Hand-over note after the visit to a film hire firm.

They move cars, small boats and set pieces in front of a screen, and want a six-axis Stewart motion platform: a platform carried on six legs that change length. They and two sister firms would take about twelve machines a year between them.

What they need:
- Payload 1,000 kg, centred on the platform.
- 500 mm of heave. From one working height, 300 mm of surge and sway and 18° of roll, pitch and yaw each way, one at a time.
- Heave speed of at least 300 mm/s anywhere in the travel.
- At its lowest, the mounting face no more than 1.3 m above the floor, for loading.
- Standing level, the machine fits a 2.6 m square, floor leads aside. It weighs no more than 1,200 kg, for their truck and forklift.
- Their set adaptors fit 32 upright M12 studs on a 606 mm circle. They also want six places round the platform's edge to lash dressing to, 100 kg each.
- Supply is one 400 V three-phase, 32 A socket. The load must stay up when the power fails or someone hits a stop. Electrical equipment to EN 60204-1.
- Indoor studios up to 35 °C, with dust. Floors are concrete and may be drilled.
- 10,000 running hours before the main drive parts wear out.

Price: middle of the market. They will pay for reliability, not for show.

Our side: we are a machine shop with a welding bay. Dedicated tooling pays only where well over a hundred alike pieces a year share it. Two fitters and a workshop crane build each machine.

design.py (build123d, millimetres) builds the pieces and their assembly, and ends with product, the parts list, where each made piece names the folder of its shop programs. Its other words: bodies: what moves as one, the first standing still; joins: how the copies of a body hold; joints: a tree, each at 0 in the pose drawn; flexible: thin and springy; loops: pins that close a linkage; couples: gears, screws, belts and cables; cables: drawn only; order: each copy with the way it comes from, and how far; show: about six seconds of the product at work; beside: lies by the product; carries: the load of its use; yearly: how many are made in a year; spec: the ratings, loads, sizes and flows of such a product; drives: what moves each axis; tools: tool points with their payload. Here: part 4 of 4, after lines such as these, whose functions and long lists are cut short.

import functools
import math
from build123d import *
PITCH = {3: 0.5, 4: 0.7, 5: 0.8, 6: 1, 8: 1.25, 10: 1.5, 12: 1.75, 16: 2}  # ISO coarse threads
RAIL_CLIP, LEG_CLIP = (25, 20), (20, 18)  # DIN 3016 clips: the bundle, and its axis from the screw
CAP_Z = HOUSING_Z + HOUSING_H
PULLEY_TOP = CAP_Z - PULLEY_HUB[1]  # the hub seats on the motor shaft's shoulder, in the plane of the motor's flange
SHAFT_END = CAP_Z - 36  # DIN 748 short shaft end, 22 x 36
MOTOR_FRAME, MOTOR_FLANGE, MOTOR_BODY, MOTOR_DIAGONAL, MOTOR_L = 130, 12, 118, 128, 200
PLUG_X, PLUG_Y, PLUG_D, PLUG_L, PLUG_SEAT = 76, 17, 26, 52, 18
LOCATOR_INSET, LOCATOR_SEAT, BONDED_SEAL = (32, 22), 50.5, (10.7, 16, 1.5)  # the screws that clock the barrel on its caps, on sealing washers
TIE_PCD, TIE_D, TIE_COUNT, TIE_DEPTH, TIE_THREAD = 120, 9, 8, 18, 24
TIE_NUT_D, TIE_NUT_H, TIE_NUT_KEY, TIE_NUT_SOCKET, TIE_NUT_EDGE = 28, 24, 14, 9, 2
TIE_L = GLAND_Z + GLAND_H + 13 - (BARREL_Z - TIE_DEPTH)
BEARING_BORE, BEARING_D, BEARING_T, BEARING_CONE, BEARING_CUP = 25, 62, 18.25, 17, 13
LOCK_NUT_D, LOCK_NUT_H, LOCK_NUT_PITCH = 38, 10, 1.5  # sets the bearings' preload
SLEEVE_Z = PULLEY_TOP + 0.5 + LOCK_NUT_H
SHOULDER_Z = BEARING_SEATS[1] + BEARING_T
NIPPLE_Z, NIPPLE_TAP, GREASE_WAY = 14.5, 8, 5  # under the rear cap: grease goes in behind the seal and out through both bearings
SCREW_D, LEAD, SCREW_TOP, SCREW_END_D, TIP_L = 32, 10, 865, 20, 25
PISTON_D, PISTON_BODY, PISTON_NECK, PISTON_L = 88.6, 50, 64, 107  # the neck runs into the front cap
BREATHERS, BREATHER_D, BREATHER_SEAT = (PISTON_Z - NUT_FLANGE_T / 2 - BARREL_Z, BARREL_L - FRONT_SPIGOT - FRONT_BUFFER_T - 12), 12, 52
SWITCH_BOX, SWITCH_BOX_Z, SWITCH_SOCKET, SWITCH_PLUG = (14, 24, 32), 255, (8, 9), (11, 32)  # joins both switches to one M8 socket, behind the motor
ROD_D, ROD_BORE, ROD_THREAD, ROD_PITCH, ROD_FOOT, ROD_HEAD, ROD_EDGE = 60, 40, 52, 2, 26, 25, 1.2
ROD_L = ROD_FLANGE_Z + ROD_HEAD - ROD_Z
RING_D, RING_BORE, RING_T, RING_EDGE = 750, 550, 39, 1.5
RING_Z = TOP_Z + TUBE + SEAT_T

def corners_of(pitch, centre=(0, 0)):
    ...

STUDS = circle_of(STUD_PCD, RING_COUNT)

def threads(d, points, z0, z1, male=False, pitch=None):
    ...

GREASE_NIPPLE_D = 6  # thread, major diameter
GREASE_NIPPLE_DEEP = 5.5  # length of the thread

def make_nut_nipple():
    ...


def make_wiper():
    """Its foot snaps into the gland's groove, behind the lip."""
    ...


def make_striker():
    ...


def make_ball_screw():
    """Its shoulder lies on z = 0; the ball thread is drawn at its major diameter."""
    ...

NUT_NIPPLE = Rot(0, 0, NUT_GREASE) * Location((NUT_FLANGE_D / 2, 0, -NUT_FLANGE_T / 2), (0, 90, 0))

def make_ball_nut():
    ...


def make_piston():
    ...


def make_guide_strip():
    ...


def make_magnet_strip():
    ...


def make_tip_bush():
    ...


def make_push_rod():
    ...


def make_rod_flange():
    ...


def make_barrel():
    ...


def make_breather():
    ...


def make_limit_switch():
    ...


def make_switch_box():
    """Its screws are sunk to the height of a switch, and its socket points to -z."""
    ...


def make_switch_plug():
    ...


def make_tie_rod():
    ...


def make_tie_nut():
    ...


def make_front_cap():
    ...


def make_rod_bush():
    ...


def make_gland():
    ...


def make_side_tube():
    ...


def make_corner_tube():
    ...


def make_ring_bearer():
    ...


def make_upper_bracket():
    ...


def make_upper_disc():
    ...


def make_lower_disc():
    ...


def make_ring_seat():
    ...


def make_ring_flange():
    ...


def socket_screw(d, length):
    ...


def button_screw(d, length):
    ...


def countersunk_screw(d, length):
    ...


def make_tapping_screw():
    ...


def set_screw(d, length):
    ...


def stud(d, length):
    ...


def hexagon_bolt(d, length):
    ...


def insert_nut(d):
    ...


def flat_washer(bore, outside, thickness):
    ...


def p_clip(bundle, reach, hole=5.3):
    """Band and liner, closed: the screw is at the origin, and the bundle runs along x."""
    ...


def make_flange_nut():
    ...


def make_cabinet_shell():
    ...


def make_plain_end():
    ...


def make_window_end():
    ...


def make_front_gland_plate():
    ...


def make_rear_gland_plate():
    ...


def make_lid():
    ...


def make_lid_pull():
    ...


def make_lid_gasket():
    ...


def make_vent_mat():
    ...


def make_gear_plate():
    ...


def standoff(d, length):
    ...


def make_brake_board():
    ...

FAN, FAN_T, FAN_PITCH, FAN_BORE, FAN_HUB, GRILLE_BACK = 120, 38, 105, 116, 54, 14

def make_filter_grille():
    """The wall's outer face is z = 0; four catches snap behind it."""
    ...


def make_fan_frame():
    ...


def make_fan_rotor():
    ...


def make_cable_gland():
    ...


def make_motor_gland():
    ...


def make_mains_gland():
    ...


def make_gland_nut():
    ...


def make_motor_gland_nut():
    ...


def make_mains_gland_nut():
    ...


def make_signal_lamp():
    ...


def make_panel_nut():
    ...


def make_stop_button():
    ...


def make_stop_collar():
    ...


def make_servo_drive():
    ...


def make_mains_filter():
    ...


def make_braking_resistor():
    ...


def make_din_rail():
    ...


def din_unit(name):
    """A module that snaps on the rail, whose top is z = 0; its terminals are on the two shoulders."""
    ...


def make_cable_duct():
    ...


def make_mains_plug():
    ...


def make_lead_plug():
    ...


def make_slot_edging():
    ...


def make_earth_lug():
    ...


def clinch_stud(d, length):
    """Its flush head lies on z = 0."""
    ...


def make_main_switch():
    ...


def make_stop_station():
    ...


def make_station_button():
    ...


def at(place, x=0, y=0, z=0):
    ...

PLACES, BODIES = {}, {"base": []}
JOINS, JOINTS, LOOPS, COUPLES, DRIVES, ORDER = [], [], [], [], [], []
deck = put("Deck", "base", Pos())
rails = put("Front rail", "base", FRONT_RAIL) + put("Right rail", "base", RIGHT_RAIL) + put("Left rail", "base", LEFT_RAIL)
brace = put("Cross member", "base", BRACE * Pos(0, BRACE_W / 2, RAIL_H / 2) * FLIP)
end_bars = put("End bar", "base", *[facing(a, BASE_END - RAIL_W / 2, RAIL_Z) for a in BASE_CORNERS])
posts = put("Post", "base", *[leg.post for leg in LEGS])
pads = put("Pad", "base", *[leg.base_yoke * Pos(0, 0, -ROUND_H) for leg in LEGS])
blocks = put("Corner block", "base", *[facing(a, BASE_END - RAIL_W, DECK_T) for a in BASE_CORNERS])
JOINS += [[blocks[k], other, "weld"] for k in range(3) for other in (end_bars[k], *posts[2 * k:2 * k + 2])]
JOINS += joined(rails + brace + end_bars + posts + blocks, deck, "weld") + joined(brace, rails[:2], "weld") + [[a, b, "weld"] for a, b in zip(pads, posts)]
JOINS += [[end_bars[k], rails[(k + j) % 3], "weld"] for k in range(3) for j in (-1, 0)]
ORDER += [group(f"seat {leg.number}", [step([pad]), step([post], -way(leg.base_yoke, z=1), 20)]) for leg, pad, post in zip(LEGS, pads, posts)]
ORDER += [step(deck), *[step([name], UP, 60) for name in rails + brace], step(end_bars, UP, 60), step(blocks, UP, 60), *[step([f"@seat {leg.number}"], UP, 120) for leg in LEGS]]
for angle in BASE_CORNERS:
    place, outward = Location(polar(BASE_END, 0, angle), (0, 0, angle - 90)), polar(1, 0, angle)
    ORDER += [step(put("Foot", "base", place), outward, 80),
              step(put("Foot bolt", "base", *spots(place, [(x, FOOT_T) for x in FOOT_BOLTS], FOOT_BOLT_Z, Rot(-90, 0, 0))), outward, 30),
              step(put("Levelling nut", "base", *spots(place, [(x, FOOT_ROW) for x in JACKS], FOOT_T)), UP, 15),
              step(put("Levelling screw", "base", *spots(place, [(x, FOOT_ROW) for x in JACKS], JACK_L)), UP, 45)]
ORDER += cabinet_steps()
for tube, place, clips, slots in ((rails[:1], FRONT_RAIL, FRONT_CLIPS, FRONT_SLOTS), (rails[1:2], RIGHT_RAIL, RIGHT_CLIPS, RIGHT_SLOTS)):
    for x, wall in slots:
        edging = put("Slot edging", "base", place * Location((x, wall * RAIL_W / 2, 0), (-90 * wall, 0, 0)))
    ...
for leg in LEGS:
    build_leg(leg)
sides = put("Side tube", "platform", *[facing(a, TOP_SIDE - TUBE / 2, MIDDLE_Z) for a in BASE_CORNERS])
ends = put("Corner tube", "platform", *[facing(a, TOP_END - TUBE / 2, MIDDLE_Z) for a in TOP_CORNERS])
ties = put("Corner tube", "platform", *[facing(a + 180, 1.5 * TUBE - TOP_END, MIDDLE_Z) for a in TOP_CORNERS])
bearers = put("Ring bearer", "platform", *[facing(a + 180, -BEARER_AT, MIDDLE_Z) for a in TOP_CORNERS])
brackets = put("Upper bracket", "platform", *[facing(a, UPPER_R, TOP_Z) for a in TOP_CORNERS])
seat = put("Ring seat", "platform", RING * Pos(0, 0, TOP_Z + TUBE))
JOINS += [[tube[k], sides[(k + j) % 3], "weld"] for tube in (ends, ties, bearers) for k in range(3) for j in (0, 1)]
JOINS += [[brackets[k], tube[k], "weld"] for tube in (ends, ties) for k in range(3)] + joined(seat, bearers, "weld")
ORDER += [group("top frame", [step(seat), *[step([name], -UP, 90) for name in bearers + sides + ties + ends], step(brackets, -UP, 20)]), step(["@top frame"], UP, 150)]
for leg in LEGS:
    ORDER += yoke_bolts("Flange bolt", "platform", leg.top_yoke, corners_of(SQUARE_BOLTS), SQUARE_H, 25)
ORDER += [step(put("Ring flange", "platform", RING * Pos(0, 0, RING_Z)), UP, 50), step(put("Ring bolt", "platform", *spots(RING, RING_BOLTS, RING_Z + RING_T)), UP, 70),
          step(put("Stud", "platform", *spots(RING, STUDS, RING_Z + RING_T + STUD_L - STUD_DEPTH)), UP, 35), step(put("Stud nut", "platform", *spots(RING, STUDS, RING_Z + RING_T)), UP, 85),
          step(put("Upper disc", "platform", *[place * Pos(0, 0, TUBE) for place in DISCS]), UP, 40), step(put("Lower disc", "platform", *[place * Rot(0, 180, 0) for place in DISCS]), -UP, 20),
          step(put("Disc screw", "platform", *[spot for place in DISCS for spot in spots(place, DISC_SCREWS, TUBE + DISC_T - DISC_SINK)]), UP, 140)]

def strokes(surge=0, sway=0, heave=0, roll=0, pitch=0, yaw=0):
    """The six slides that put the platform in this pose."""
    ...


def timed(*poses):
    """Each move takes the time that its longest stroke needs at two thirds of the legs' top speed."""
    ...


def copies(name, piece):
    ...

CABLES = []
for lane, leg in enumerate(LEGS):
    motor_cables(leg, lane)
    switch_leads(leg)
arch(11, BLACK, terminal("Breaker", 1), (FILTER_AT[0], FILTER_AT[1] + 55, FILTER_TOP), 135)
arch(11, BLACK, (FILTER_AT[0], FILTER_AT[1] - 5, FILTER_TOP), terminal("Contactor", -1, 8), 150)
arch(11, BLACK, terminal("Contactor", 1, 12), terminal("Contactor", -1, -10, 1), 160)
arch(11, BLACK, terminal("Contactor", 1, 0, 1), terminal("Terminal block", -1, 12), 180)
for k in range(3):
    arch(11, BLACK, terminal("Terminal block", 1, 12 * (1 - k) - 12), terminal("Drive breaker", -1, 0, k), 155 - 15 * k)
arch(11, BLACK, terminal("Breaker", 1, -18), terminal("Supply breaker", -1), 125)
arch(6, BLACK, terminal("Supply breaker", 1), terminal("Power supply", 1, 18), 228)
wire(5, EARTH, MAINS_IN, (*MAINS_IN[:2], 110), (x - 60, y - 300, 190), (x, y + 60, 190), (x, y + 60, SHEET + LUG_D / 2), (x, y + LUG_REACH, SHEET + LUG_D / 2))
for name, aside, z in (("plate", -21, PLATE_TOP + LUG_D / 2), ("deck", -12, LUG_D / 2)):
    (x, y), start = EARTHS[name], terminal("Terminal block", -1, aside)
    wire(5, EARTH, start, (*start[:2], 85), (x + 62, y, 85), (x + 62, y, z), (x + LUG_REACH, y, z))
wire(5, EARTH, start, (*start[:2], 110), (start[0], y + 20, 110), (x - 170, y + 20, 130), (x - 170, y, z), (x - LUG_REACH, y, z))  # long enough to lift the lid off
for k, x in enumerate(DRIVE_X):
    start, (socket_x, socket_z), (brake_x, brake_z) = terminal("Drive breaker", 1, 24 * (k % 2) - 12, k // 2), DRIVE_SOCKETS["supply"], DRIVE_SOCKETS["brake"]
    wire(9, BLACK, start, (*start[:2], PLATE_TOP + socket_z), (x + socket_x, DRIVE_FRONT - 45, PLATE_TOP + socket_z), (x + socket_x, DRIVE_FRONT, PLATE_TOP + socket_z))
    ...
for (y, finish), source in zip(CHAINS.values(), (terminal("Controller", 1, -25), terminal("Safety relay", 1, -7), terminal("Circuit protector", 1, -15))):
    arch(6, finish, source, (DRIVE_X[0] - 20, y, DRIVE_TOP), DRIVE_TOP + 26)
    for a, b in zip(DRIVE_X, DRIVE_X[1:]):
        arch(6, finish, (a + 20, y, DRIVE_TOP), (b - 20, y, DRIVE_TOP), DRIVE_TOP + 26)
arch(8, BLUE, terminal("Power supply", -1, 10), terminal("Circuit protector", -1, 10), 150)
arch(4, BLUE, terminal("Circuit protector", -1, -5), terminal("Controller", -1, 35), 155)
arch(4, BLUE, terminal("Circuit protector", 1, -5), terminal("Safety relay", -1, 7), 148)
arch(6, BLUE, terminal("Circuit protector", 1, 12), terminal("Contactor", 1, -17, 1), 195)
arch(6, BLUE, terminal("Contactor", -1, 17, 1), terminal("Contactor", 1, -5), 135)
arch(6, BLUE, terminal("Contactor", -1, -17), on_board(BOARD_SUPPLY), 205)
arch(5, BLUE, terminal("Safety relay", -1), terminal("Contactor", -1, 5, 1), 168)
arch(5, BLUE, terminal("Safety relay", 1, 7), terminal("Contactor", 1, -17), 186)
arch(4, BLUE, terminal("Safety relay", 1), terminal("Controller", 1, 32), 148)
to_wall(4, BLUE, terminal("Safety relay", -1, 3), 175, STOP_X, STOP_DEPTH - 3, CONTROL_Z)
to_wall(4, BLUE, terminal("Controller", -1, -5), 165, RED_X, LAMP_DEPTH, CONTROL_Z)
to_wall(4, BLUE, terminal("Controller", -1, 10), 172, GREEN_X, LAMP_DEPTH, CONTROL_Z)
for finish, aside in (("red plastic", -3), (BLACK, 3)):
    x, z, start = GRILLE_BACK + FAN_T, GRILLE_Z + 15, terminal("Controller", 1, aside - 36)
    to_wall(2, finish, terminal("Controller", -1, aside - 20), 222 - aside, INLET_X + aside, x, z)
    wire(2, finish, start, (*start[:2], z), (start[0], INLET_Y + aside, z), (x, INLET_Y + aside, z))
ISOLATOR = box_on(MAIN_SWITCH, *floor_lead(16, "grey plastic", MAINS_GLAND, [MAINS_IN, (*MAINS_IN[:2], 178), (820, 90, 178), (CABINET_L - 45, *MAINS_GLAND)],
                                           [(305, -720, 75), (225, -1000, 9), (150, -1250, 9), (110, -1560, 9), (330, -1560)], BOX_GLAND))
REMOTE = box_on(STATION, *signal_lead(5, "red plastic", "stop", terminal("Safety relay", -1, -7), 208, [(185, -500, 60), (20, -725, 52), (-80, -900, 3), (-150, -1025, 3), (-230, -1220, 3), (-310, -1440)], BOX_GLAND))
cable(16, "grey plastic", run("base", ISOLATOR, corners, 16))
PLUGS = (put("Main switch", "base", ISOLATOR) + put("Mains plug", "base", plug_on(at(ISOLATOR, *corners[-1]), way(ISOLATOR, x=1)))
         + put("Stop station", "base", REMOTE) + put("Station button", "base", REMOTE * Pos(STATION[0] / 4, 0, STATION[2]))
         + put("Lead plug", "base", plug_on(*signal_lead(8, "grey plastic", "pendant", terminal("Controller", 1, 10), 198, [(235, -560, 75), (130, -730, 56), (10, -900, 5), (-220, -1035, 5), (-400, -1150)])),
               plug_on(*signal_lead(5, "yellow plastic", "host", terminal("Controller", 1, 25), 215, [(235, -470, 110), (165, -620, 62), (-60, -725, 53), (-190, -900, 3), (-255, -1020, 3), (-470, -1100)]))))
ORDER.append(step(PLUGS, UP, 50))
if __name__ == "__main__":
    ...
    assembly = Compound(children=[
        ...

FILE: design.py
        *copies("Ball screw", make_ball_screw()),  # Ball screw
        *copies("Ball nut", make_ball_nut()),  # Ball nut
        *copies("Nut nipple", make_nut_nipple()),  # Nut nipple
        *copies("Striker", make_striker()),  # Striker
        *copies("Nut screw", countersunk_screw(8, 35)),  # Nut screw
        *copies("Piston", make_piston()),  # Piston
        *copies("Set screw", set_screw(6, 6)),  # Set screw
        *copies("Guide strip", make_guide_strip()),  # Guide strip
        *copies("Magnet strip", make_magnet_strip()),  # Magnet strip
        *copies("Tip bush", make_tip_bush()),  # Tip bush
        *copies("Push rod", make_push_rod()),  # Push rod
        *copies("Rod flange", make_rod_flange()),  # Rod flange
        *copies("Flange set screw", set_screw(6, 10)),  # Flange set screw
        *copies("Barrel", make_barrel()),  # Barrel
        *copies("Barrel screw", button_screw(10, 16)),  # Barrel screw
        *copies("Bonded seal", flat_washer(*BONDED_SEAL)),  # Bonded seal
        *copies("Breather", make_breather()),  # Breather
        *copies("Limit switch", make_limit_switch()),  # Limit switch
        *copies("Switch box", make_switch_box()),  # Switch box
        *copies("Switch plug", make_switch_plug()),  # Switch plug
        *copies("Switch screw", button_screw(3, 10)),  # Switch screw
        *copies("Tie rod", make_tie_rod()),  # Tie rod
        *copies("Tie nut", make_tie_nut()),  # Tie nut
        *copies("Front cap", make_front_cap()),  # Front cap

        *copies("Rod bush", make_rod_bush()),  # Rod bush
        *copies("Gland", make_gland()),  # Gland
        *copies("Wiper", make_wiper()),  # Wiper
        *copies("Side tube", make_side_tube()),  # Side tube
        *copies("Corner tube", make_corner_tube()),  # Corner tube
        *copies("Ring bearer", make_ring_bearer()),  # Ring bearer
        *copies("Upper bracket", make_upper_bracket()),  # Upper bracket
        *copies("Ring seat", make_ring_seat()),  # Ring seat
        *copies("Ring flange", make_ring_flange()),  # Ring flange
        *copies("Ring bolt", hexagon_bolt(12, 60)),  # Ring bolt
        *copies("Stud", stud(12, 100)),  # Stud
        *copies("Stud nut", make_flange_nut()),  # Stud nut
        *copies("Upper disc", make_upper_disc()),  # Upper disc
        *copies("Lower disc", make_lower_disc()),  # Lower disc
        *copies("Disc screw", socket_screw(12, 110)),  # Disc screw
        *copies("Cabinet shell", make_cabinet_shell()),  # Cabinet shell
        *copies("Plain end", make_plain_end()),  # Plain end
        *copies("Window end", make_window_end()),  # Window end
        *copies("Front gland plate", make_front_gland_plate()),  # Front gland plate
        *copies("Rear gland plate", make_rear_gland_plate()),  # Rear gland plate
        *copies("Tapping screw", make_tapping_screw()),  # Tapping screw
        *copies("Lid", make_lid()),  # Lid
        *copies("Lid pull", make_lid_pull()),  # Lid pull
        *copies("Lid gasket", make_lid_gasket()),  # Lid gasket
        *copies("Gear plate", make_gear_plate()),  # Gear plate
        *copies("Brake board", make_brake_board()),  # Brake board
        *copies("Plate standoff", standoff(6, 10)),  # Plate standoff
        *copies("Lid standoff", standoff(5, 18)),  # Lid standoff
        *copies("Board standoff", standoff(3, 12)),  # Board standoff
        *copies("Cabinet screw", button_screw(5, 8)),  # Cabinet screw
        *copies("Washer", flat_washer(5.3, 10, 1)),  # Washer
        *copies("Plate screw", button_screw(6, 10)),  # Plate screw
        *copies("Lid screw", button_screw(5, 10)),  # Lid screw
        *copies("Gear screw", button_screw(5, 8)),  # Gear screw
        *copies("Board screw", button_screw(3, 6)),  # Board screw
        *copies("Fan screw", socket_screw(4, 45)),  # Fan screw
        *copies("Filter grille", make_filter_grille()),  # Filter grille
        *copies("Fan frame", make_fan_frame()),  # Fan frame
        *copies("Fan rotor", make_fan_rotor()),  # Fan rotor
        *copies("Red lamp", make_signal_lamp()),  # Red lamp
        *copies("Green lamp", make_signal_lamp()),  # Green lamp
        *copies("Stop button", make_stop_button()),  # Stop button
        *copies("Stop collar", make_stop_collar()),  # Stop collar
        *copies("Panel nut", make_panel_nut()),  # Panel nut
        *copies("Cable gland", make_cable_gland()),  # Cable gland
        *copies("Gland nut", make_gland_nut()),  # Gland nut
        *copies("Motor gland", make_motor_gland()),  # Motor gland
        *copies("Motor gland nut", make_motor_gland_nut()),  # Motor gland nut
        *copies("Mains gland", make_mains_gland()),  # Mains gland
        *copies("Mains gland nut", make_mains_gland_nut()),  # Mains gland nut
        *copies("Servo drive", make_servo_drive()),  # Servo drive
        *copies("Mains filter", make_mains_filter()),  # Mains filter
        *copies("Braking resistor", make_braking_resistor()),  # Braking resistor
        *copies("DIN rail", make_din_rail()),  # DIN rail
        *copies("Cable duct", make_cable_duct()),  # Cable duct
        *copies("Breaker", din_unit("Breaker")),  # Breaker
        *copies("Supply breaker", din_unit("Supply breaker")),  # Supply breaker
        *copies("Drive breaker", din_unit("Drive breaker")),  # Drive breaker
        *copies("Circuit protector", din_unit("Circuit protector")),  # Circuit protector
        *copies("Contactor", din_unit("Contactor")),  # Contactor
        *copies("Safety relay", din_unit("Safety relay")),  # Safety relay
        *copies("Power supply", din_unit("Power supply")),  # Power supply
        *copies("Controller", din_unit("Controller")),  # Controller
        *copies("Terminal block", din_unit("Terminal block")),  # Terminal block
        *copies("Main switch", make_main_switch()),  # Main switch
        *copies("Stop station", make_stop_station()),  # Stop station
        *copies("Station button", make_station_button()),  # Station button
        *copies("Earth lug", make_earth_lug()),  # Earth lug
        *copies("Earth stud", clinch_stud(5, 12)),  # Earth stud
        *copies("Earth nut", insert_nut(5)),  # Earth nut
        *copies("Vent mat", make_vent_mat()),  # Vent mat
        *copies("Slot edging", make_slot_edging()),  # Slot edging
        *copies("Rail clip", p_clip(*RAIL_CLIP)),  # Rail clip
        *copies("Rail clip screw", button_screw(5, 8)),  # Rail clip screw
        *copies("Mains plug", make_mains_plug()),  # Mains plug
        *copies("Lead plug", make_lead_plug()),  # Lead plug
    ])

SERVO = "AC servo motor, 130 frame, 400 V 3 kW 3000 rpm 9.55 N m, short shaft 22 x 36, with 24 V holding brake of 16 N m and multi-turn absolute encoder"
TAPER = "taper roller bearing 31305, steep angle, 25 x 62 x 18.25, 38 kN"
BALL_SCREW = "ball screw and nut 32 x 10, thread 670 long, ends machined, 47.1 kN"
STOP_STATION = "emergency stop station with mushroom head, 2 NC, and a reset button, 1 NO, 24 V, IP65"
PAYLOAD = 1000  # kg
RIDE = 166  # the working height over the pose drawn: from there it tilts and turns 20 degrees each way between the limit switches
product = {
    "name": "Six-axis electric motion base",
    "yearly": 12,
    "pieces": {
        "Deck": {"folder": "deck", "material": "mild steel S235", "finish": "black paint"},
        "Front rail": {"folder": "front_rail", "material": "mild steel S235", "finish": "black paint"},
        "Right rail": {"folder": "right_rail", "material": "mild steel S235", "finish": "black paint"},
        "Left rail": {"folder": "left_rail", "material": "mild steel S235", "finish": "black paint"},
        "Cross member": {"folder": "cross_member", "material": "mild steel S235", "finish": "black paint"},
        "End bar": {"folder": "end_bar", "material": "mild steel S235", "finish": "black paint"},
        "Post": {"folder": "post", "material": "mild steel S235", "finish": "black paint"},
        "Corner block": {"folder": "corner_block", "material": "mild steel S235", "finish": "black paint"},
        "Pad": {"folder": "pad", "material": "structural steel S355", "finish": "black paint"},
        "Foot": {"folder": "foot", "material": "mild steel S235", "finish": "black paint"},
        "Foot bolt": {"bought": "ISO4017 M10x20", "finish": "zinc steel"},
        "Levelling screw": {"bought": "ISO4017 M16x35", "finish": "zinc steel"},
        "Levelling nut": {"bought": "ISO4035 M16", "finish": "zinc steel"},
        "Round yoke": {"folder": "round_yoke", "material": "cast steel", "finish": "zinc steel"},
        "Square yoke": {"folder": "square_yoke", "material": "cast steel", "finish": "zinc steel"},
        "Cross": {"bought": "cardan cross 35 x 90, forged, trunnions hardened and ground", "material": "case-hardening steel 16MnCr5", "finish": "grey steel", "grams": 420},
        "Needle cup": {"bought": "sealed needle bearing cup 20 x 35 x 17.5 for a cardan cross", "material": "bearing steel 100Cr6", "finish": "ground steel", "grams": 85},
        "Circlip": {"bought": "bore circlip DIN 472 35 x 1.5, groove 37 x 1.6", "material": "spring steel", "finish": "zinc steel", "grams": 3.5, "flexible": True},
        "Flange bolt": {"bought": "ISO4017 M10x25", "finish": "zinc steel"},
        "Cover bolt": {"bought": "ISO4017 M10x22", "finish": "zinc steel"},
        "Housing cover": {"folder": "housing_cover", "material": "structural steel S355", "finish": "black paint"},
        "Belt housing": {"folder": "belt_housing", "material": "aluminium 6061-T6", "finish": "black paint"},
        "Cover screw": {"bought": "ISO4762 M6x22", "finish": "zinc steel"},
        "Cap screw": {"bought": "ISO10642 M8x25", "finish": "zinc steel"},
        "Dowel": {"bought": "ISO2338 6x16", "finish": "ground steel"},
        "Motor": {"bought": SERVO, "material": "aluminium", "finish": "black paint", "grams": 6900},
        "Motor rotor": {"bought": SERVO, "material": "steel", "finish": "ground steel", "grams": 2900, "threads": threads(8, [(0, 0)], SHAFT_END - CAP_Z, SHAFT_END - CAP_Z + 17)},
        "Motor brake": {"bought": SERVO, "material": "steel", "finish": "blackened steel", "grams": 1350},
        "Motor encoder": {"bought": SERVO, "material": "aluminium", "finish": "dark grey plastic", "grams": 110},
        "Encoder cover": {"bought": SERVO, "material": "aluminium", "finish": "#1ea5e6 paint", "grams": 150},
        "Motor socket": {"bought": SERVO, "material": "brass", "finish": "nickel", "grams": 70, "threads": threads(23, [(PLUG_X - MOTOR_BODY / 2, 0)], -28, -16, True, 1)},
        "Motor plug": {"bought": "M23 keyed circular cable plug, 630 V 28 A, IP67", "material": "brass", "finish": "nickel", "grams": 110, "threads": threads(23, [(0, 0)], 0, -10, pitch=1)},
        "Feedback plug": {"bought": "M23 keyed circular signal plug, 12 poles, IP67, with a moulded Y boot that branches off four cores", "material": "brass", "finish": "nickel", "grams": 115, "threads": threads(23, [(0, 0)], 0, -10, pitch=1)},
        "Motor screw": {"bought": "ISO4762 M8x30", "finish": "zinc steel"},
        "Nut bar": {"folder": "nut_bar", "material": "mild steel S235", "finish": "zinc steel"},
        "Leg clip": {"bought": "cable clip DIN 3016 for a 20 mm bundle, rubber-lined steel band 12 wide, hole 5.3", "material": "steel", "finish": "zinc steel", "grams": 9.8},
        "Lead clip": {"bought": "cable clip for a 4 mm lead, nylon, 12 wide, hole 3.4", "material": "PA6", "finish": "black plastic", "grams": 0.9},
        "Leg clip screw": {"bought": "ISO7380 M5x10", "finish": "zinc steel"},
        "Screw pulley": {"bought": "timing pulley HTD 8M, 36 teeth, 30 mm belt, face 38, no flanges or hub, bore 20, keyway, counterbored", "material": "steel", "finish": "blackened steel", "grams": 1650},
        "Motor pulley": {"bought": "timing pulley HTD 8M, 24 teeth, 30 mm belt, face 38, 48 over the hub, flanged, bore 22, keyway, counterbored", "material": "steel", "finish": "blackened steel", "grams": 690},
        "Belt": {"bought": "timing belt round-tooth 8 mm, 30 wide, endless, 536 long, 67 teeth", "material": "rubber", "finish": "black rubber", "grams": 77, "flexible": True},
        "Key": {"bought": "parallel key DIN 6885 A 6 x 6 x 20", "material": "steel C45", "finish": "bright steel", "grams": 5.3},
        "End washer": {"folder": "end_washer", "material": "mild steel S235", "finish": "zinc steel"},
        "End screw": {"bought": "ISO7380 M8x16", "finish": "zinc steel"},
        "Rear cap": {"folder": "rear_cap", "material": "steel C45", "finish": "nickel"},
        "Bearing cup": {"bought": TAPER, "material": "bearing steel 100Cr6", "finish": "ground steel", "grams": 100},
        "Bearing cone": {"bought": TAPER, "material": "bearing steel 100Cr6", "finish": "ground steel", "grams": 160},
        "Bearing cover": {"folder": "bearing_cover", "material": "steel C45", "finish": "blackened steel"},
        "Grease nipple": {"bought": "grease nipple M6, DIN 71412 A, straight", "material": "zinc steel", "finish": "zinc steel", "grams": 3.1, "threads": threads(GREASE_NIPPLE_D, [(0, 0)], -GREASE_NIPPLE_DEEP, 0, True)},
        "Seal sleeve": {"bought": "hardened and ground inner ring IR 25 x 30 x 17", "material": "bearing steel 100Cr6", "finish": "ground steel", "grams": 28},
        "Lock nut": {"bought": "self-locking slotted bearing nut M25 x 1.5, 38 x 10", "material": "steel", "finish": "bright steel", "grams": 45, "threads": threads(BEARING_BORE, [(0, 0)], 0, LOCK_NUT_H, pitch=LOCK_NUT_PITCH)},
        "Shaft seal": {"bought": "radial shaft seal 30 x 65 x 10, NBR", "material": "rubber NBR", "finish": "black rubber", "grams": 38},
        "O-ring": {"bought": "ORING 85x3", "finish": "black rubber"},
        "Buffer": {"folder": "buffer", "material": "TPU", "finish": "dark red rubber"},
        "Front buffer": {"folder": "front_buffer", "material": "TPU", "finish": "dark green rubber"},
        "Ball screw": {"bought": BALL_SCREW, "material": "bearing steel", "finish": "bright steel", "grams": 4500, "threads": threads(BEARING_BORE, [(0, 0)], PULLEY_TOP - SHOULDER_Z, SLEEVE_Z + 3 - SHOULDER_Z, True, LOCK_NUT_PITCH)
                           + threads(8, [(0, 0)], SHAFT_END - SHOULDER_Z, SHAFT_END - SHOULDER_Z + 17) + threads(8, [(0, 0)], SCREW_TOP + TIP_L - SHOULDER_Z, SCREW_TOP + TIP_L - SHOULDER_Z - 17)},
        "Ball nut": {"bought": BALL_SCREW, "material": "bearing steel", "finish": "grey steel", "grams": 935, "threads": [{"male": False, "d": 6, "pitch": PITCH[6], "from": NUT_NIPPLE.position, "to": at(NUT_NIPPLE, z=-NIPPLE_TAP)}]},
        "Nut nipple": {"bought": "flush grease nipple M6, DIN 3405 A", "material": "steel", "finish": "zinc steel", "grams": 1.8, "threads": threads(6, [(0, 0)], 0, -5.5, True)},
        "Striker": {"folder": "striker", "material": "structural steel S355", "finish": "blackened steel"},
        "Nut screw": {"bought": "ISO10642 M8x35", "finish": "zinc steel"},
        "Piston": {"folder": "piston", "material": "aluminium 6061-T6", "finish": "aluminium", "threads": threads(ROD_THREAD, [(0, 0)], PISTON_L, PISTON_L - ROD_FOOT - 2, pitch=ROD_PITCH)},
        "Set screw": {"bought": "brass-tipped set screw M6 x 6", "material": "steel", "finish": "blackened steel", "grams": 1, "threads": threads(6, [(0, 0)], 0, -6, True)},
        "Guide strip": {"bought": "PTFE guide strip 15 x 1.5, cut to length", "material": "PTFE", "finish": "cream plastic", "grams": 13.5, "flexible": True},
        "Magnet strip": {"bought": "flexible piston magnet strip 6 x 3, cut to length", "material": "rubber", "finish": "dark brown rubber", "grams": 17, "flexible": True},
        "Tip bush": {"folder": "tip_bush", "material": "acetal (POM)", "finish": "white plastic"},
        "Push rod": {"folder": "push_rod", "material": "steel C45", "finish": "chrome", "threads": threads(ROD_THREAD, [(0, 0)], 0, ROD_FOOT - 5, True, ROD_PITCH) + threads(ROD_THREAD, [(0, 0)], ROD_L - ROD_HEAD + 5, ROD_L, True, ROD_PITCH)},
        "Rod flange": {"folder": "rod_flange", "material": "steel C45", "finish": "nickel", "threads": threads(ROD_THREAD, [(0, 0)], 0, ROD_HEAD + 1, pitch=ROD_PITCH)},
        "Flange set screw": {"bought": "brass-tipped set screw M6 x 10", "material": "steel", "finish": "zinc steel", "grams": 1.6, "threads": threads(6, [(0, 0)], 0, -10, True)},
        "Barrel": {"folder": "barrel", "material": "aluminium 6061-T6", "finish": "#2b2a27 paint"},
        "Barrel screw": {"bought": "ISO7380 M10x16", "finish": "zinc steel"},
        "Bonded seal": {"bought": "sealing washer 10.7 x 16 x 1.5, steel with a bonded nitrile lip", "material": "steel", "finish": "zinc steel", "grams": 1},
        "Breather": {"bought": "breather plug M12, sintered bronze disc", "material": "brass", "finish": "nickel", "grams": 11, "threads": threads(BREATHER_D, [(0, 0)], 0, -6, True)},
        "Limit switch": {"bought": "magnetic cylinder limit switch, 24 V, normally closed, opens at 2.8 mT", "material": "PA6", "finish": "black plastic", "grams": 8},
        "Switch box": {"bought": "sensor junction box, two lead entries and one M8 keyed socket, 4 poles, 24 V, IP67", "material": "PA6", "finish": "black plastic", "grams": 14, "threads": threads(SWITCH_SOCKET[0], [(SWITCH_BOX[0] / 2, 0)], -SWITCH_BOX[2] / 2, -SWITCH_BOX[2] / 2 - SWITCH_SOCKET[1], True, 1)},
        "Switch plug": {"bought": "M8 keyed circular cable plug, 4 poles, IP67", "material": "PA6", "finish": "black plastic", "grams": 5, "threads": threads(SWITCH_SOCKET[0], [(0, 0)], 0, 2 - SWITCH_SOCKET[1], pitch=1)},
        "Switch screw": {"bought": "ISO7380 M3x10", "finish": "blackened steel"},
        "Tie rod": {"folder": "tie_rod", "material": "steel C45", "finish": "zinc steel", "threads": threads(10, [(0, 0)], 0, TIE_THREAD, True) + threads(10, [(0, 0)], TIE_L - TIE_THREAD, TIE_L, True)},
        "Tie nut": {"folder": "tie_nut", "material": "steel C45", "finish": "blackened steel", "threads": threads(10, [(0, 0)], 0, TIE_NUT_H - TIE_NUT_SOCKET)},
        "Front cap": {"folder": "front_cap", "material": "steel C45", "finish": "blackened steel"},
        "Rod bush": {"bought": "wrapped composite bush 60 x 65 x 30, PTFE-lined, runs dry", "material": "mild steel strip with sintered bronze and PTFE lining", "finish": "tin-plated steel", "grams": 110},
        "Gland": {"folder": "gland", "material": "steel C45", "finish": "blackened steel"},
        "Wiper": {"bought": "snap-in rod wiper 60 x 68 x 5 / 8, polyurethane, ISO 6195 A", "material": "TPU", "finish": "black rubber", "grams": 5},
        "Side tube": {"folder": "side_tube", "material": "mild steel S235", "finish": "black paint"},
        "Corner tube": {"folder": "corner_tube", "material": "mild steel S235", "finish": "black paint"},
        "Ring bearer": {"folder": "ring_bearer", "material": "mild steel S235", "finish": "black paint"},
        "Upper bracket": {"folder": "upper_bracket", "material": "mild steel S235", "finish": "black paint"},
        "Ring seat": {"folder": "ring_seat", "material": "mild steel S235", "finish": "black paint"},
        "Ring flange": {"folder": "ring_flange", "material": "structural steel S355", "finish": "bright steel", "threads": threads(12, STUDS, 0, RING_T)},
        "Ring bolt": {"bought": "ISO4017 M12x60", "finish": "zinc steel"},
        "Stud": {"bought": "ROD M12x100", "finish": "zinc steel"},
        "Stud nut": {"bought": "serrated flange nut M12, class 8, zinc plated, DIN 6923", "material": "steel", "finish": "zinc steel", "grams": 22.3, "threads": threads(12, [(0, 0)], 0, 12)},
        "Upper disc": {"folder": "upper_disc", "material": "aluminium 6061-T6", "finish": "black paint"},
        "Lower disc": {"folder": "lower_disc", "material": "aluminium 6061-T6", "finish": "black paint"},
        "Disc screw": {"bought": "ISO4762 M12x110", "finish": "blackened steel"},
        "Cabinet shell": {"folder": "cabinet_shell", "material": "steel DC01", "finish": "#c9cbc4 paint"},
        "Plain end": {"folder": "plain_end", "material": "steel DC01", "finish": "#c9cbc4 paint"},
        "Window end": {"folder": "window_end", "material": "steel DC01", "finish": "#c9cbc4 paint"},
        "Front gland plate": {"folder": "front_gland_plate", "material": "galvanised steel DX51D", "finish": "grey steel"},
        "Rear gland plate": {"folder": "rear_gland_plate", "material": "galvanised steel DX51D", "finish": "grey steel"},
        "Tapping screw": {"bought": "TAPPING 4.2x9.5", "finish": "zinc steel"},
        "Lid": {"folder": "lid", "material": "steel DC01", "finish": "#c9cbc4 paint"},
        "Lid pull": {"bought": "low finger pull, holes 72 apart", "material": "ABS", "finish": "#d3d4cb plastic", "grams": 6},
        "Lid gasket": {"folder": "lid_gasket", "material": "foam", "finish": "black foam"},
        "Gear plate": {"folder": "gear_plate", "material": "galvanised steel DX51D", "finish": "zinc steel"},
        "Brake board": {"folder": "brake_board", "material": "FR4", "finish": "green"},
        "Plate standoff": {"bought": "STANDOFF M6x10", "finish": "zinc steel"},
        "Lid standoff": {"bought": "STANDOFF M5x18", "finish": "zinc steel"},
        "Board standoff": {"bought": "STANDOFF M3x12", "finish": "zinc steel"},
        "Cabinet screw": {"bought": "ISO7380 M5x8", "finish": "zinc steel"},
        "Washer": {"bought": "ISO7089 M5", "finish": "zinc steel"},
        "Plate screw": {"bought": "ISO7380 M6x10", "finish": "zinc steel"},
        "Lid screw": {"bought": "ISO7380 M5x10", "finish": "zinc steel"},
        "Gear screw": {"bought": "ISO7380 M5x8", "finish": "zinc steel"},
        "Board screw": {"bought": "ISO7380 M3x6", "finish": "zinc steel"},
        "Fan screw": {"bought": "ISO4762 M4x45", "finish": "zinc steel"},
        "Filter grille": {"bought": "snap-in louvred air filter 204 x 204 with mat", "material": "ABS", "finish": "#d3d4cb plastic", "grams": 260, "threads": threads(4, corners_of((FAN_PITCH, FAN_PITCH)), -GRILLE_BACK, -6)},
        "Fan frame": {"bought": "axial fan 120 x 120 x 38, 24 V 7 W, 185 m3/h", "material": "PBT-GF30", "finish": "black plastic", "grams": 180},
        "Fan rotor": {"bought": "axial fan 120 x 120 x 38, 24 V 7 W, 185 m3/h", "material": "PBT-GF30", "finish": "dark grey plastic", "grams": 124},
        "Red lamp": {"bought": "signal lamp 22 mm, LED, 24 V, red", "material": "PC", "finish": "dark red plastic", "grams": 17, "threads": threads(22, [(0, 0)], 0, -27, True, 1.5)},
        "Green lamp": {"bought": "signal lamp 22 mm, LED, 24 V, green", "material": "PC", "finish": "#c4f0d8 plastic", "grams": 17, "threads": threads(22, [(0, 0)], 0, -27, True, 1.5)},
        "Stop button": {"bought": "emergency stop button 22 mm, mushroom head, twist release, 2 NC", "material": "PA6", "finish": "#b02018 plastic", "grams": 56, "threads": threads(22, [(0, 0)], 0, -16, True, 1.5)},
        "Stop collar": {"bought": "yellow backing collar for a 22 mm emergency stop", "material": "ABS", "finish": "#f2b90f plastic", "grams": 6},
        "Panel nut": {"bought": "ring nut M22 x 1.5 for a panel device", "material": "PA6", "finish": "black plastic", "grams": 2, "threads": threads(22, [(0, 0)], 0, 5, pitch=1.5)},
        "Cable gland": {"bought": "cable gland M16 x 1.5, cable 5 to 10 mm, nylon, IP68", "material": "PA6", "finish": "dark grey plastic", "grams": 6.4, "threads": threads(16, [(0, 0)], 0, -8, True, 1.5)},
        "Gland nut": {"bought": "gland locknut M16 x 1.5, nylon", "material": "PA6", "finish": "dark grey plastic", "grams": 1.3, "threads": threads(16, [(0, 0)], 0, 5, pitch=1.5)},
        "Motor gland": {"bought": "cable gland M20 x 1.5, cable 7 to 13 mm, nylon, IP68", "material": "PA6", "finish": "dark grey plastic", "grams": 12.8, "threads": threads(20, [(0, 0)], 0, -9, True, 1.5)},
        "Motor gland nut": {"bought": "gland locknut M20 x 1.5, nylon", "material": "PA6", "finish": "dark grey plastic", "grams": 2, "threads": threads(20, [(0, 0)], 0, 6, pitch=1.5)},
        "Mains gland": {"bought": "cable gland M25 x 1.5, cable 9 to 17 mm, nylon, IP68", "material": "PA6", "finish": "light grey plastic", "grams": 19, "threads": threads(25, [(0, 0)], 0, -10, True, 1.5)},
        "Mains gland nut": {"bought": "gland locknut M25 x 1.5, nylon", "material": "PA6", "finish": "light grey plastic", "grams": 2.8, "threads": threads(25, [(0, 0)], 0, 6, pitch=1.5)},
        "Servo drive": {"bought": "servo drive 400 V 3 kW, 7 A, 18 A peak, EtherCAT, brake chopper, safe torque off and safe brake control", "material": "PC-ABS V0", "finish": "dark grey plastic", "grams": 2700},
        "Mains filter": {"bought": "three-phase mains filter 480 V 36 A", "material": "aluminium", "finish": "aluminium", "grams": 1200},
        "Braking resistor": {"bought": "braking resistor 40 ohm 500 W in a ventilated steel guard, 300 x 75 x 120, with thermal cut-out", "material": "steel", "finish": "zinc steel", "grams": 2100},
        "DIN rail": {"bought": "top-hat rail EN 60715, 35 x 7.5, 700 long", "material": "steel", "finish": "zinc steel", "grams": 245},
        "Cable duct": {"bought": "slotted wiring duct 80 x 60, 620 long", "material": "PVC", "finish": "grey plastic", "grams": 310},
        "Breaker": {"bought": "circuit breaker, 3 poles, 400 V C32", "material": "PA6 V0", "finish": "white plastic", "grams": 380},
        "Supply breaker": {"bought": "circuit breaker, 3 poles, 400 V C6", "material": "PA6 V0", "finish": "white plastic", "grams": 380},
        "Drive breaker": {"bought": "circuit breaker, 3 poles, 400 V C16", "material": "PA6 V0", "finish": "white plastic", "grams": 380},
        "Circuit protector": {"bought": "electronic circuit breaker, 24 V, four channels of 1 to 10 A", "material": "PA6 V0", "finish": "light grey plastic", "grams": 170},
        "Contactor": {"bought": "contactor, 3 poles, 400 V 32 A, 24 V coil, auxiliary contacts 1 NO 10 A and 1 NC", "material": "PA6 V0", "finish": "light grey plastic", "grams": 550},
        "Safety relay": {"bought": "two-channel safety relay 24 V, monitored reset, two instant and two delayed outputs 6 A", "material": "PA6 V0", "finish": "yellow plastic", "grams": 220},
        "Power supply": {"bought": "rail power supply, 400 V in, 24 V 20 A 480 W out", "material": "aluminium", "finish": "aluminium", "grams": 1100},
        "Controller": {"bought": "six-axis motion controller, 24 V 10 W, EtherCAT and Ethernet", "material": "PA6 V0", "finish": "dark grey plastic", "grams": 450},
        "Terminal block": {"bought": "distribution terminal block, 3 poles and earth, 690 V 80 A", "material": "PA6 V0", "finish": "grey plastic", "grams": 190},
        "Main switch": {"bought": "enclosed main switch, padlockable, 3 poles, 400 V 32 A, IP65, with two glands", "material": "PC V0", "finish": "light grey plastic", "grams": 520},
        "Stop station": {"bought": STOP_STATION, "material": "ABS", "finish": "#f2b90f plastic", "grams": 210},
        "Station button": {"bought": STOP_STATION, "material": "PA6", "finish": "#b02018 plastic", "grams": 28},
        "Earth lug": {"bought": "bare ring terminal 6 mm2, M5, for earth", "material": "copper", "finish": "tin", "grams": 2.2},
        "Earth stud": {"bought": "STUD M5x12", "finish": "zinc steel"},
        "Earth nut": {"bought": "ISO7040 M5", "finish": "zinc steel"},
        "Vent mat": {"bought": "filter mat G3, 200 x 106 x 8, self-adhesive edge", "material": "felt", "finish": "grey felt", "grams": 5},
        "Slot edging": {"bought": "edge grommet strip for a 4 mm wall, cut to length", "material": "rubber", "finish": "black rubber", "grams": 2.2},
        "Rail clip": {"bought": "cable clip DIN 3016 for a 25 mm bundle, rubber-lined steel band 12 wide, hole 5.3", "material": "steel", "finish": "zinc steel", "grams": 11.5},
        "Rail clip screw": {"bought": "ISO7380 M5x8", "finish": "zinc steel"},
        "Mains plug": {"bought": "mains plug IEC 60309, 400 V 32 A, 5 poles", "material": "PA6", "finish": "red plastic", "grams": 260},
        "Lead plug": {"bought": "M12 keyed circular cable plug, 8 poles", "material": "PA6", "finish": "black plastic", "grams": 30},
    },
    "bodies": BODIES,
    "joins": JOINS,
    "joints": JOINTS,
    "loops": LOOPS,
    "couples": COUPLES,
    "drives": DRIVES,
    "tools": [{"on": "Ring flange-1", "at": [0, 0, RING_Z + RING_T], "payload_kg": PAYLOAD}],
    "carries": [{"on": ["Ring flange-1"], "newtons": round(PAYLOAD * 9.81)}],
    "beside": PLUGS,
    # 400 V three-phase, 32 A: mains plug, main switch, grey lead 5 x 6 mm2, breaker (C32), filter, two contactors in series and terminal block, all in 6 mm2.
    #   On from there: a drive breaker (C16) for each two drives, and 4 x 2.5 mm2 to each drive (7 A, 18 A peak). The supply breaker (C6) feeds the power supply by 4 x 0.75 mm2.
    # Earth: in each of those cables and on to the motors and resistors; shell, gear plate, lid and deck each have a 6 mm2 bond on bare metal.
    # 560 V DC: each drive has a link and a resistor of its own, on a black 5 x 1 mm2 cable that also brings the cut-out back to it.
    #   Together they take 3 kW for good and 84 kW at the peak; heaving the payload at full speed returns 2.1 kW, and the hardest stop 45 kW.
    # 24 V, 20 A, from the power supply by 2 x 4 mm2 to the circuit protector. Its channels: 2 A, controller, with lamps and two fans (0.6 A) on its short-circuit-proof outputs;
    #   2 A, safety relay, contactors' coils and safe torque off (both in 0.5 mm2); 6 A, the drives' logic; 6 A, through a contact of each contactor to the brake board (both in 1 mm2).
    # Motor k: drive k, by its orange power cable. Brake k (0.8 A): the safe brake output of drive k, by that cable's brake pair, fed by a blue lead from fuse k of the brake board.
    #   The drive switches and watches both poles, and shuts the brake on any fault, on loss of the field bus and with safe torque off; the contactors cut its supply as well.
    # Encoder k and the two limit switches of leg k: drive k, by its orange feedback cable and its branch. Field bus: controller, then drives 1 to 6.
    # Stop button and stop station (red lead): in series in both channels of the safety relay. Its instant outputs go to the drives' quick-stop inputs and to the controller;
    #   0.2 s later its delayed ones drop safe torque off and both contactors. The drives' ready contacts go back to the controller, which stops all six legs if one trips.
    #   Only the station's reset button closes the relay again, and only if both contactors have opened.
    # Thin grey lead: controller to a hand pendant. Yellow lead: controller to the host computer. Pendant and host are not part of the product.
    # Each drawn cable holds all the cores between its two ends
    "cables": CABLES,
    "order": ORDER,
    "show": timed(strokes(heave=RIDE, roll=20), strokes(heave=RIDE, pitch=20), strokes(heave=RIDE, yaw=20), strokes(heave=300, surge=-150, sway=150), strokes()),
    "spec": {
        "grams": 1050000,
        "volts": 400, "watts": 18000,
    },
}
